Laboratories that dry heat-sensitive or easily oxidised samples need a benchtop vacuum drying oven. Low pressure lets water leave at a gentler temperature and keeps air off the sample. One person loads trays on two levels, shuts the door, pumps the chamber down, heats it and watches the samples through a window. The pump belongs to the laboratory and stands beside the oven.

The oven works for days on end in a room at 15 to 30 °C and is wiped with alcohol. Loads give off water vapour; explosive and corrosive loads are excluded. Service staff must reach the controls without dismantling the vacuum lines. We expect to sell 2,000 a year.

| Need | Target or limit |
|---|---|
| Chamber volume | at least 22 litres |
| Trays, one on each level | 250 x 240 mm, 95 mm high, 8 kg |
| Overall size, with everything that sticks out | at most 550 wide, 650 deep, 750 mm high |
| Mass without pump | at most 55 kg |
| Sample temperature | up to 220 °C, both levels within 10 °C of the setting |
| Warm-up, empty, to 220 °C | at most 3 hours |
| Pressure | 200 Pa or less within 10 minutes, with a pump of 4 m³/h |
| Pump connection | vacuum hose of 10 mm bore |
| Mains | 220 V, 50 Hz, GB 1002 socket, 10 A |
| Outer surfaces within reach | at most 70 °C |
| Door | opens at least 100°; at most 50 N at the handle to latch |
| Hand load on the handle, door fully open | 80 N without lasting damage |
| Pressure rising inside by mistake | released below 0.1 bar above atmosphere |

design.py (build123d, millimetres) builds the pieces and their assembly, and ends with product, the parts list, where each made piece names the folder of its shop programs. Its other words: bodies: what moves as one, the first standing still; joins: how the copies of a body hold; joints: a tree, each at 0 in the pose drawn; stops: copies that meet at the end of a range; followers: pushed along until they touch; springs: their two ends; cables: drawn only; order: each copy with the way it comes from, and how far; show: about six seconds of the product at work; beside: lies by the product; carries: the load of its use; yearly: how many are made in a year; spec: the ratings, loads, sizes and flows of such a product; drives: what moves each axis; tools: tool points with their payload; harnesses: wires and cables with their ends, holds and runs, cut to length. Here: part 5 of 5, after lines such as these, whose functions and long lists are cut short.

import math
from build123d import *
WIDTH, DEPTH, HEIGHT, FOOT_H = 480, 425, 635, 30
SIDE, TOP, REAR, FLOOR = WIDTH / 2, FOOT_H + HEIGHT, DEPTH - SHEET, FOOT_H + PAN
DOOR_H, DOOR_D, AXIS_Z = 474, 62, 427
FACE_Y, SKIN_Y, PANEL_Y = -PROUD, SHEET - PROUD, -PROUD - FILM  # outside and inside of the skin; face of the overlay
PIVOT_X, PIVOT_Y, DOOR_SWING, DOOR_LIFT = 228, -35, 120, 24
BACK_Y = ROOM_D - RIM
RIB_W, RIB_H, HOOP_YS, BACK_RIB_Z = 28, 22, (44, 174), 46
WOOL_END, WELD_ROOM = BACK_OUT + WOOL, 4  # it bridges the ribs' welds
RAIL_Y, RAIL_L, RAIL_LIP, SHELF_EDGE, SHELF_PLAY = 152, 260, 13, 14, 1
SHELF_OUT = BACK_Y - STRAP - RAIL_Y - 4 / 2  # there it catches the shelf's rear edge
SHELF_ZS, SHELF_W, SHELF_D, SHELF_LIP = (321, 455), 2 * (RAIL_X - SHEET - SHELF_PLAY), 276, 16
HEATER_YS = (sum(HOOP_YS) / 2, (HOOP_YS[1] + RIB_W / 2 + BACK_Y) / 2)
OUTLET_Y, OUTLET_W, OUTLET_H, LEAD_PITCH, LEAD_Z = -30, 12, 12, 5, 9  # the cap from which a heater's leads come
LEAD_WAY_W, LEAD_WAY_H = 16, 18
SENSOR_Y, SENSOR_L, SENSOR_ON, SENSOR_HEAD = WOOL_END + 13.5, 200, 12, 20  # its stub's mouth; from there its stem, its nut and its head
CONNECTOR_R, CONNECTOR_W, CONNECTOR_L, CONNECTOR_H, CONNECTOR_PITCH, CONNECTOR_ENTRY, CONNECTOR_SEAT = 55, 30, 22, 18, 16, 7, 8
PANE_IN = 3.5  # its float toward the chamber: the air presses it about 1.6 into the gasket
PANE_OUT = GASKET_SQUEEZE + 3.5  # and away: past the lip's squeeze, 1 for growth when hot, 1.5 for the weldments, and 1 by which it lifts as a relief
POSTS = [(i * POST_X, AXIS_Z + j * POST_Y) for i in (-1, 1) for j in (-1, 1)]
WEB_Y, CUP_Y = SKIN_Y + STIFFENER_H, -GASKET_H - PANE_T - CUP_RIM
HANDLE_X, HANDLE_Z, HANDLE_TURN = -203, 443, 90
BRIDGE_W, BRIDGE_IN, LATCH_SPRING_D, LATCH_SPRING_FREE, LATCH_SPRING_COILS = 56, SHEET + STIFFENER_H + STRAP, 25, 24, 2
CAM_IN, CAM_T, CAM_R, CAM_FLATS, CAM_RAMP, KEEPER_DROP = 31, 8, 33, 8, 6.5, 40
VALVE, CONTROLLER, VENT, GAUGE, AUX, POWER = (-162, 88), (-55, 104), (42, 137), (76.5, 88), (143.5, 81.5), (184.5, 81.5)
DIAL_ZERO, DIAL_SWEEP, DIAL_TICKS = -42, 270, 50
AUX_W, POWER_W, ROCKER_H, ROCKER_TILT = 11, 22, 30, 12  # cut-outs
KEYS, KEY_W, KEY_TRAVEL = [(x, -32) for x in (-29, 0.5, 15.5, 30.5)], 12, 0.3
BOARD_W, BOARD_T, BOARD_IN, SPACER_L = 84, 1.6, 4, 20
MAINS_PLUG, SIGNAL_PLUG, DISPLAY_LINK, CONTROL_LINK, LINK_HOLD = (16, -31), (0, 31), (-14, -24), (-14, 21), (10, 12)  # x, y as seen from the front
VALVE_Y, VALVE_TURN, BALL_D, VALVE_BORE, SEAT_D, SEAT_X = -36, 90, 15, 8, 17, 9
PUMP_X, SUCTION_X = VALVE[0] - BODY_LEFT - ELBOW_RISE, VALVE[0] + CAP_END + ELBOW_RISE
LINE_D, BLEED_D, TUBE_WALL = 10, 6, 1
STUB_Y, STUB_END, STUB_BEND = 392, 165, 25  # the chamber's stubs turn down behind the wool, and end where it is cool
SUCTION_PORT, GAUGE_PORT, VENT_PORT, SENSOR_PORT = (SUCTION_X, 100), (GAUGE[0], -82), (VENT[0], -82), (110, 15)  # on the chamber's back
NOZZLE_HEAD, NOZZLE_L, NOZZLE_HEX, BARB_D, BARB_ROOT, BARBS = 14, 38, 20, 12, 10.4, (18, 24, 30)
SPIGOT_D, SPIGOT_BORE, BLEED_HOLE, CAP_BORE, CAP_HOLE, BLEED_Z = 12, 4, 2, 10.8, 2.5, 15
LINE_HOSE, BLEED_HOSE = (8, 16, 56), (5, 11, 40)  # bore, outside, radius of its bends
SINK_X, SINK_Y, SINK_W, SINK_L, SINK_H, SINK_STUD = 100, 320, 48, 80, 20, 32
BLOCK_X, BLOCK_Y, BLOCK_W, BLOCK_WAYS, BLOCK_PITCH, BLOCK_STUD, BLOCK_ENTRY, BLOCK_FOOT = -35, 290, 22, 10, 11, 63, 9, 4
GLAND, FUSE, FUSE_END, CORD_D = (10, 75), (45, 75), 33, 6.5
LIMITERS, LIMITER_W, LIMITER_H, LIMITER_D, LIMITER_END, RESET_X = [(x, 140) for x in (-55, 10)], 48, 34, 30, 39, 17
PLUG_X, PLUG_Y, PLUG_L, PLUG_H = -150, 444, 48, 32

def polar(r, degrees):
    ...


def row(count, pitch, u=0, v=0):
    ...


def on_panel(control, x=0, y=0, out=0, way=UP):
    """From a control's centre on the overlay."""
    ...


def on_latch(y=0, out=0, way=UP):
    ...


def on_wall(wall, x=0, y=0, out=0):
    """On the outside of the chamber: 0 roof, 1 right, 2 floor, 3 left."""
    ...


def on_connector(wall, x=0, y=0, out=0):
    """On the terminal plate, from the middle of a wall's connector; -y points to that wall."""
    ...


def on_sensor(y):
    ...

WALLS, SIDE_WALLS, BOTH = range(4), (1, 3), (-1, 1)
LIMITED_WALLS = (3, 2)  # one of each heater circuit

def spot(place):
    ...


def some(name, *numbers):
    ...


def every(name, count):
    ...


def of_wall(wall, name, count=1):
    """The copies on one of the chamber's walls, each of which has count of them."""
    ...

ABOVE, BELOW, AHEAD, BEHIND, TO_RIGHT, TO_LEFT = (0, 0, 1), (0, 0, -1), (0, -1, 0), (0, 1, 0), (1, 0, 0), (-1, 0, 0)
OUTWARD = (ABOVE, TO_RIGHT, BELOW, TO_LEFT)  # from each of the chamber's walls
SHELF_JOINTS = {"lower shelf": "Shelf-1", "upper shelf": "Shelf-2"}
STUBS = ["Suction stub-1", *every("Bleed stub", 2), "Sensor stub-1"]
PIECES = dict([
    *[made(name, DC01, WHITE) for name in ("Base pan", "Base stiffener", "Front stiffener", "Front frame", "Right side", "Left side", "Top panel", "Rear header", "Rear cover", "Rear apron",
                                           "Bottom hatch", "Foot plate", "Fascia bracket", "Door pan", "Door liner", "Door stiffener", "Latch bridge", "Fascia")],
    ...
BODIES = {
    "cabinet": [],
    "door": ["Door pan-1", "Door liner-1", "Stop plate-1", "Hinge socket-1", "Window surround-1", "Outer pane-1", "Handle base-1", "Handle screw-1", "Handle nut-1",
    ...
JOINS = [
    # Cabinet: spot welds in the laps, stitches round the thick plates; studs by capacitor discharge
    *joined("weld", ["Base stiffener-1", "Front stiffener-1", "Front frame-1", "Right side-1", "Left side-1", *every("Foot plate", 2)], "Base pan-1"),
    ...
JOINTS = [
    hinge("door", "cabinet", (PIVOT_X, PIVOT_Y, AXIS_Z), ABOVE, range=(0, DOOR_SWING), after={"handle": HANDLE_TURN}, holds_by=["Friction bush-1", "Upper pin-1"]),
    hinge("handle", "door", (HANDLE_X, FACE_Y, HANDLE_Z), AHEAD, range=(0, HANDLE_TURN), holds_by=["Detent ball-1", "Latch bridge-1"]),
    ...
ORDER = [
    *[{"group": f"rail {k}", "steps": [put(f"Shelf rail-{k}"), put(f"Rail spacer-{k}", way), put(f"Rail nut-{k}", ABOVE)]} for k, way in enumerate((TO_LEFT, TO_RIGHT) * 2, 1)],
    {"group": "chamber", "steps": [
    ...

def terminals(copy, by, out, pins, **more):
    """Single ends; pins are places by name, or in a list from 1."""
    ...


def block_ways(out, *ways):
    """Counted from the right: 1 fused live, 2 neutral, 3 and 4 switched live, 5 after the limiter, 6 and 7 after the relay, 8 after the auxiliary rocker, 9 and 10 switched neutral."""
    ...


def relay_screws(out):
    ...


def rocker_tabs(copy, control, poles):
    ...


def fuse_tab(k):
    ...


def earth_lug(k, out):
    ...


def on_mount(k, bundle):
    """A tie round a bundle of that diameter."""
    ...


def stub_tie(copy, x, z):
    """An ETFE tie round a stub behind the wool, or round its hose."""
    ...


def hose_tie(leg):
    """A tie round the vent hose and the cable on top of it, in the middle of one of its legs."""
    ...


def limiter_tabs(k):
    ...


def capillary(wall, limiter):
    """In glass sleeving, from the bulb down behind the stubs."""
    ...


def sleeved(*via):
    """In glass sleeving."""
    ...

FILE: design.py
def connector_ways(wall, side):
    """Side -1 faces the wall and takes its heaters' leads, side 1 the loom. Two wires in a way share a twin ferrule."""
    mouths = [on_connector(wall, x, y, CONNECTOR_ENTRY) for x, y in row(2, CONNECTOR_PITCH, 0, side * CONNECTOR_L / 2)]
    return terminals(f"Porcelain connector-{wall + 1}", "ferrule", OUTWARD[wall - 1 - side], mouths)


def heater_leads(wall):
    """The heaters' own leads lie under the wool, and come out at its rear seam."""
    outlets = {name: terminals(copy, "lead", BEHIND, [on_wall(wall, x, y, LEAD_Z) for x, y in row(2, LEAD_PITCH, 0, middle + OUTLET_Y + OUTLET_W / 2)])
               for name, copy, middle in zip(("front", "rear"), of_wall(wall, "Heater", 2), HEATER_YS)}
    over_hoop = [spot(on_wall(wall, 0, HOOP_YS[1] + y, out)) for y, out in ((-50, LEAD_Z), (-18, RIB_H + 4), (18, RIB_H + 4), (45, LEAD_WAY_H - 2))]
    round_seam = [spot(on_wall(wall, x, WOOL_END + y, out)) for x, y, out in ((3, -10, 13), (8, 8, 13), (11, 8, -10))]
    return {"name": f"{HEATERS[wall].title()} leads", "after": "Connector screw-4",
            "ends": {**outlets, "connector": connector_ways(wall, -1)},
            "holds": {"pair": {"at": spot(on_wall(wall, 0, HEATER_YS[1] + 20, 12)), "along": BEHIND}},
            "runs": [{"via": ["front", 180, *over_hoop, "pair"], "dressed": True}, ["rear", 46, "pair"], {"via": ["pair", 206 if wall in SIDE_WALLS else 194, *round_seam, "connector"], "dressed": True}],
            "wires": [[net, f"{name}.{pin}", f"connector.{pin}", HEATER_LEAD, 0.3]
                      for name in outlets for pin, net in enumerate(("L_HEAT" if wall in SIDE_WALLS else "L_AUX", "N_ON"), 1)]}


LIVE, NEUTRAL, SWITCHED, EARTH, HOT = "0.75 mm2 brown", "0.75 mm2 blue", "0.75 mm2 black", "1 mm2 green-yellow", "0.75 mm2 PTFE white"
HEATER_LEAD = "0.5 mm2 glass white"
LINK_NETS = ("+5V", "GND", "MOSI", "SCK", "LOAD", "KEYS")
HEATERS = ("roof", "right", "floor", "left")
LOOM_X, SIGNAL_X, ON_HOSE = SUCTION_X + LINE_D / 2 + 3, GAUGE[0] + BLEED_D / 2 + 2.5, BLEED_HOSE[1] / 2 + 2.5

HARNESSES = [
    {"name": "Display link", "after": "Board spacer-4",
     "ends": {"display": {"board": "Display board-1", "ref": "J1"}, "control": {"board": "Control board-1", "ref": "J3"}},
     "holds": {"dab": {"by": "glue", "on": "Display board-1", "at": spot(on_panel(CONTROLLER, *LINK_HOLD, -BOARD_IN - BOARD_T - 2.2)), "along": ABOVE}},  # keeps it from the mains pins
     "runs": [sleeved("display", 55, "dab", 57, "control")],
     "wires": [[net, f"display.{pin}", f"control.{pin}", f"AWG28 {colour}", amps]
               for pin, (net, colour, amps) in enumerate(zip(LINK_NETS, ("red", "black", "yellow", "green", "blue", "white"), (0.2, 0.2, 0.01, 0.01, 0.01, 0.01)), 1)]},
    {"name": "Panel loom", "after": "Relay screw-2",
     "ends": {"power": rocker_tabs("Power switch-1", POWER, 2), "aux": rocker_tabs("Auxiliary switch-1", AUX, 1), "control": {"board": "Control board-1", "ref": "J1"},
              "relay": relay_screws(AHEAD), "block": block_ways(AHEAD, *range(1, BLOCK_WAYS + 1))},
     "holds": {"fork": {"at": (60, 25, 66), "along": TO_LEFT}, "join": {"at": (-40, 70, 46), "along": BEHIND}, **{f"t{k}": on_mount(k, bundle) for k, bundle in enumerate((8, 9, 9.5), 1)}},
     "runs": [sleeved("power", 160, (140, 8, 72), "fork"), sleeved("aux", 125, "fork"), sleeved("fork", 120, "join"), ["control", 180, (-70, 20, 55), "join"], sleeved("join", 215, (10, 108, 40), (90, 108, 40), "t1"),
              ["t1", 118, "t2", 98, "t3", 50, "block"], ["relay", 140, "t2"]],
     "wires": [["L_FUSED", "block.1", "power.1", LIVE, 2.3], ["N", "block.2", "power.2", NEUTRAL, 2.3],
               ["L_ON", "power.3", "block.3", SWITCHED, 2.3], ["N_ON", "power.4", "block.9", NEUTRAL, 2.3],
               ["L_ON", "block.4", "control.1", SWITCHED, 0.03], ["N_ON", "block.10", "control.3", NEUTRAL, 0.03],
               ["L_LIMIT", "block.5", "relay.1", SWITCHED, 2.3], ["L_HEAT", "relay.2", "block.6", SWITCHED, 2.3],
               ["L_HEAT", "block.7", "aux.1", SWITCHED, 1.15], ["L_AUX", "aux.2", "block.8", SWITCHED, 1.15]]},
    {"name": "Fascia earth", "after": "@fascia", "ends": {"base": earth_lug(1, AHEAD), "fascia": {**earth_lug(5, ABOVE), "after": "Overlay-1"}}, "holds": {"t5": on_mount(5, 2.6)},
     "runs": [["base", 38, "t5", 330, (106, 0, 64), (125, -20, 45), (165, -30, 40), (205, -35, 55), (210, -40, 110), (170, -55, 120), (122, -62, 105), "fascia"]], "wires": [["PE", "base.1", "fascia.1", EARTH]]},
    {"name": "Chamber earth", "after": "Support screw-4", "ends": {"base": earth_lug(2, AHEAD), "support": earth_lug(6, ABOVE)},
     "runs": [["base", 90, "support"]], "wires": [["PE", "base.1", "support.1", EARTH]]},
    {"name": "Apron earth", "after": "Sensor-1", "ends": {"base": earth_lug(3, BEHIND), "apron": earth_lug(7, BELOW)},
     "runs": [["base", 120, (-70, 395, 55), "apron"]], "wires": [["PE", "base.1", "apron.1", EARTH]]},
    {"name": "Cover earth", "after": "Sensor-1", "ends": {"base": earth_lug(4, BEHIND), "cover": earth_lug(8, TO_LEFT)},
     "runs": [["base", 310, (180, 385, 70), (140, 395, 150), (125, 408, 215), "cover"]], "wires": [["PE", "base.1", "cover.1", EARTH]]},
    *map(heater_leads, WALLS),
    {"name": "Heater loom", "after": "Sensor-1",
     "ends": {**{name: connector_ways(wall, 1) for wall, name in enumerate(HEATERS)}, "block": block_ways(BEHIND, 6, 8, 9, 10)},
     "holds": {**{f"s{k}": stub_tie("Suction stub-1", LOOM_X, z) for k, z in enumerate((380, 300, 220), 1)},
               "s4": stub_tie("Suction hose-1", LOOM_X + (LINE_HOSE[1] - LINE_D) / 2, 130), "hub": {"at": (0, STUB_Y, AXIS_Z), "along": BEHIND}, "t4": on_mount(4, 4.5)},
     "runs": [*[[name, 48, "hub"] for name in HEATERS], sleeved("hub", 150, (-40, STUB_Y + 18, AXIS_Z - 5), "s1", 81, "s2", 81, "s3", 91, "s4", 125, "t4"), ["t4", 46, "block"]],
     "wires": [["L_HEAT", "block.6", "left.1", HOT, 1.15], ["L_HEAT", "left.1", "right.1", HOT, 0.6], ["N_ON", "block.9", "left.2", HOT, 1.15], ["N_ON", "left.2", "right.2", HOT, 0.6],
               ["L_AUX", "block.8", "floor.1", HOT, 1.15], ["L_AUX", "floor.1", "roof.1", HOT, 0.6], ["N_ON", "block.10", "floor.2", HOT, 1.15], ["N_ON", "floor.2", "roof.2", HOT, 0.6]]},
    {"name": "Limiter link", "after": "@apron",
     "ends": {"side": limiter_tabs(1), "floor": limiter_tabs(2), "block": block_ways(BEHIND, 3, 5)}, "holds": {"fork": {"at": (-22, 335, 100), "along": BELOW}},
     "runs": [["side", 70, "fork"], ["floor", 70, "fork"], ["fork", 80, "block"]],
     "wires": [["L_ON", "block.3", "side.1", SWITCHED, 2.3], ["L_LINK", "side.2", "floor.1", SWITCHED, 2.3], ["L_LIMIT", "floor.2", "block.5", SWITCHED, 2.3]]},
    {"name": "Signal loom", "after": "Sensor-1",
     "ends": {"control": {"board": "Control board-1", "ref": "J2"}, "relay": relay_screws(BEHIND),
              "sensor": {"on": "Sensor-1", "by": "lead", "at": spot(on_sensor(SENSOR_Y + SENSOR_HEAD)), "out": BEHIND}},
     "holds": {**{f"v{leg}": hose_tie(leg) for leg in range(1, 6)}, "g1": stub_tie("Bleed stub-1", SIGNAL_X, 215), "g2": stub_tie("Bleed stub-1", SIGNAL_X, 315)},
     "runs": [["control", 125, "v1", 125, "v2", 125, "v3", 125, "v4", 130, "v5", 145, (88, 372, 160), "g1", 101, "g2", 150, (102, STUB_Y + 22, AXIS_Z - 15), "sensor"],
              {"via": ["v5", 150, (SINK_X, 385, 95), "relay"], "cover": "sleeve"}],
     "cables": [{"kind": "3x0.22 screened PTFE cable", "d": 3, "from": "control", "to": "sensor",
                 "cores": [["RTD_A", "1", "1", "white", 0.001], ["RTD_B", "2", "2", "red", 0.001], ["RTD_C", "3", "3", "red", 0.001]]}],
     "wires": [["SSR_PLUS", "control.4", "relay.1", "AWG24 red", 0.01], ["SSR_MINUS", "control.5", "relay.2", "AWG24 black", 0.01]]},
    {"name": "Fuse link", "after": "@apron", "ends": {"fuse": fuse_tab(1), "block": block_ways(BEHIND, 1)},
     "runs": [["fuse", 95, "block"]], "wires": [["L_FUSED", "fuse.1", "block.1", LIVE, 2.3]]},
    {"name": "Mains cord", "after": "Mains plug-1",
     "ends": {"plug": {"on": "Mains plug-1", "by": "mould", "at": (PLUG_X, PLUG_Y, PLUG_H / 2), "out": TO_LEFT},
              "strip": {"by": "strip", "at": (GLAND[0], REAR - 40, GLAND[1] - 10), "along": (0, *polar(1, 205))},
              "fuse": fuse_tab(0), "block": block_ways(BEHIND, 2), "earth": earth_lug(0, AHEAD)},
     "holds": {"gland": {"by": "Cord gland-1", "at": (GLAND[0], DEPTH + 10, GLAND[1]), "along": AHEAD}},
     "runs": [["plug", 1000, *[(x, y, CORD_D / 2) for x, y in ((-220, 485), (-180, 525), (-110, 525), (-70, 565), (-110, 605), (-180, 605), (-220, 645), (-180, 685), (-40, 685), (GLAND[0], 635), (GLAND[0], 560))],
               "gland", 52, "strip"], ["strip", 65, (28, 355, 62), "fuse"], ["strip", 88, "block"], ["strip", 120, "earth"]],
     "cables": [{"kind": "3x1 black mains cable", "d": CORD_D, "from": "plug", "to": "strip",
                 "cores": [["L", "1", "1", "brown", 2.3], ["N", "2", "2", "blue", 2.3], ["PE", "3", "3", "green-yellow", 0]]}],
     "wires": [["L", "strip.1", "fuse.1", "1 mm2 flex brown", 2.3], ["N", "strip.2", "block.2", "1 mm2 flex blue", 2.3], ["PE", "strip.3", "earth.1", "1 mm2 flex green-yellow"]]},
]

product = {
    "name": "Benchtop vacuum drying oven, 24 litres",
    "yearly": 2000,
    "pieces": PIECES,
    "bodies": BODIES,
    "joins": JOINS,
    "joints": JOINTS,
    "drives": [],  # all is worked by hand; the pump stands apart
    "stops": [{"joint": "door", "at": DOOR_SWING, "between": ["Stop plate-1", "Stop screw-1"]},
              *[{"joint": "handle", "at": angle, "between": ["Cross pin-1", "Latch sleeve-1"]} for angle in (0, HANDLE_TURN)],
              *[{"joint": "valve", "at": angle, "between": ["Valve knob-1", "Valve stop pin-1"]} for angle in (0, VALVE_TURN)],
              {"joint": "pane", "at": -PANE_OUT, "between": ["Pane bush-1", "Pane post-1"]},
              {"joint": "pane", "at": PANE_IN, "between": ["Sealing pane-1", "Clip pad-1"]},
              *[{"joint": name, "at": SHELF_OUT, "between": [shelf, stop]} for (name, shelf), stop in zip(SHELF_JOINTS.items(), some("Shelf stop", 1, 3))]],
    "followers": [{"joint": "detent", "between": ["Detent ball-1", "Latch bridge-1"], "toward": -1}],
    "springs": [*[{"copy": copy, "from": ["door", (x, WEB_Y, z)], "to": ["pane", (x, CUP_Y, z)]} for copy, (x, z) in zip(every("Pane spring", 4), POSTS)],
                {"copy": "Latch spring-1", "from": ["door", spot(on_latch(0, -BRIDGE_IN))], "to": ["handle", spot(on_latch(0, -CAM_IN))]}],
    "tools": [{"on": copy, "at": (0, RAIL_Y, z), "payload_kg": 10} for copy, z in zip(every("Shelf", 2), SHELF_ZS)],
    "carries": [{"on": [copy], "newtons": 100} for copy in every("Shelf", 2)],
    # Supplies: mains 220 V 50 Hz, 2.3 A, by the Mains cord, fuse T4 A, Fuse link, Panel loom and two-pole power rocker; 5 V, 0.6 A, from the control board's module.
    # Side heaters (4 x 62.5 W): power rocker, Limiter link and both limiters in series, relay, Heater loom, their own leads. Roof and floor heaters (likewise): the same, through the auxiliary rocker.
    # The Pt100 stands in the work space. Each heater circuit has a limiter's bulb on its hottest wall, in the middle of a rear heater; either cuts all heat at 375 C.
    # Signal loom: the relay's input (5 V, 10 mA) and the Pt100. Display link: 5 V and data.
    # Earth: the cord to the base; Fascia, Chamber, Apron and Cover earth from there. Serrated washers bond the hatch, and through its hinges the door, which holds nothing electric.
    "cables": [capillary(wall, limiter) for wall, limiter in zip(LIMITED_WALLS, LIMITERS)],
    "harnesses": HARNESSES,
    "beside": ["Mains plug-1"],
    "order": ORDER,
    "show": [{"move": {"handle": HANDLE_TURN}, "seconds": 0.6},
             {"move": {"door": 115}, "seconds": 1.1},
             {"move": {"lower shelf": 110, "upper shelf": 80, "pane": PANE_IN}, "seconds": 0.7},
             {"move": {"lower shelf": 0, "upper shelf": 0, "pane": 0}, "seconds": 0.6},
             {"move": {"door": 0}, "seconds": 1},
             {"move": {"handle": 0}, "seconds": 0.5},
             {"move": {"needle": DIAL_SWEEP}, "seconds": 0.8},
             {"move": {"valve": VALVE_TURN, "power": 2 * ROCKER_TILT}, "seconds": 0.6},
             {"move": {"set key": KEY_TRAVEL, "auxiliary": 2 * ROCKER_TILT}, "seconds": 0.3},
             {"move": {"vent": 180, "power": 0, "set key": 0}, "seconds": 0.4},
             {"move": {"needle": 0}, "seconds": 0.5}],
    "spec": {
        "size": [489, 590, 675],
        "grams": 43700,
        "volts": 220, "watts": 500, "hot": dict.fromkeys(every("Heater", 8), 340), "range_c": [30, 250],
        "vacuum": [*every("Chamber half", 2), "Chamber back-1", "Sealing pane-1"], "mbar": 1.33, "bake_c": 250,
        "wetted": [*every("Chamber half", 2), "Chamber rim-1", "Chamber back-1", "Sealing pane-1", "Door gasket-1", *every("Shelf", 2), *every("Shelf rail", 4),
                   *every("Rail spacer", 4), *every("Rail nut", 4), *every("Shelf stop", 4), *STUBS, "Sensor-1"],  # these are baked; the cool lines add silicone hose, brass, PTFE, FKM and NBR
        "meets": ["air", "water vapour"],
        "mates": [["Pump nozzle-1", "hose barb 12"], ["Valve body-1", "G1/4"], ["Valve cap-1", "G1/4"]],
        "flows": [{"of": "air", "bar": -1, "in": (SUCTION_X, BACK_Y + 3, AXIS_Z + SUCTION_PORT[1]), "out": (PUMP_X, REAR + NOZZLE_L - 3, VALVE[1]),
                   "open": {"valve": 0}, "shut": {"valve": VALVE_TURN}, "bore": 7.5},
                  {"of": "air", "bar": -1, "in": (VENT[0], PANEL_Y - BLEED_Z, VENT[1] + SPIGOT_D), "out": (VENT_PORT[0], BACK_Y + 3, AXIS_Z + VENT_PORT[1]),
                   "open": {"vent": 180}, "shut": {"vent": 0}, "bore": 1.5}],
    },
}
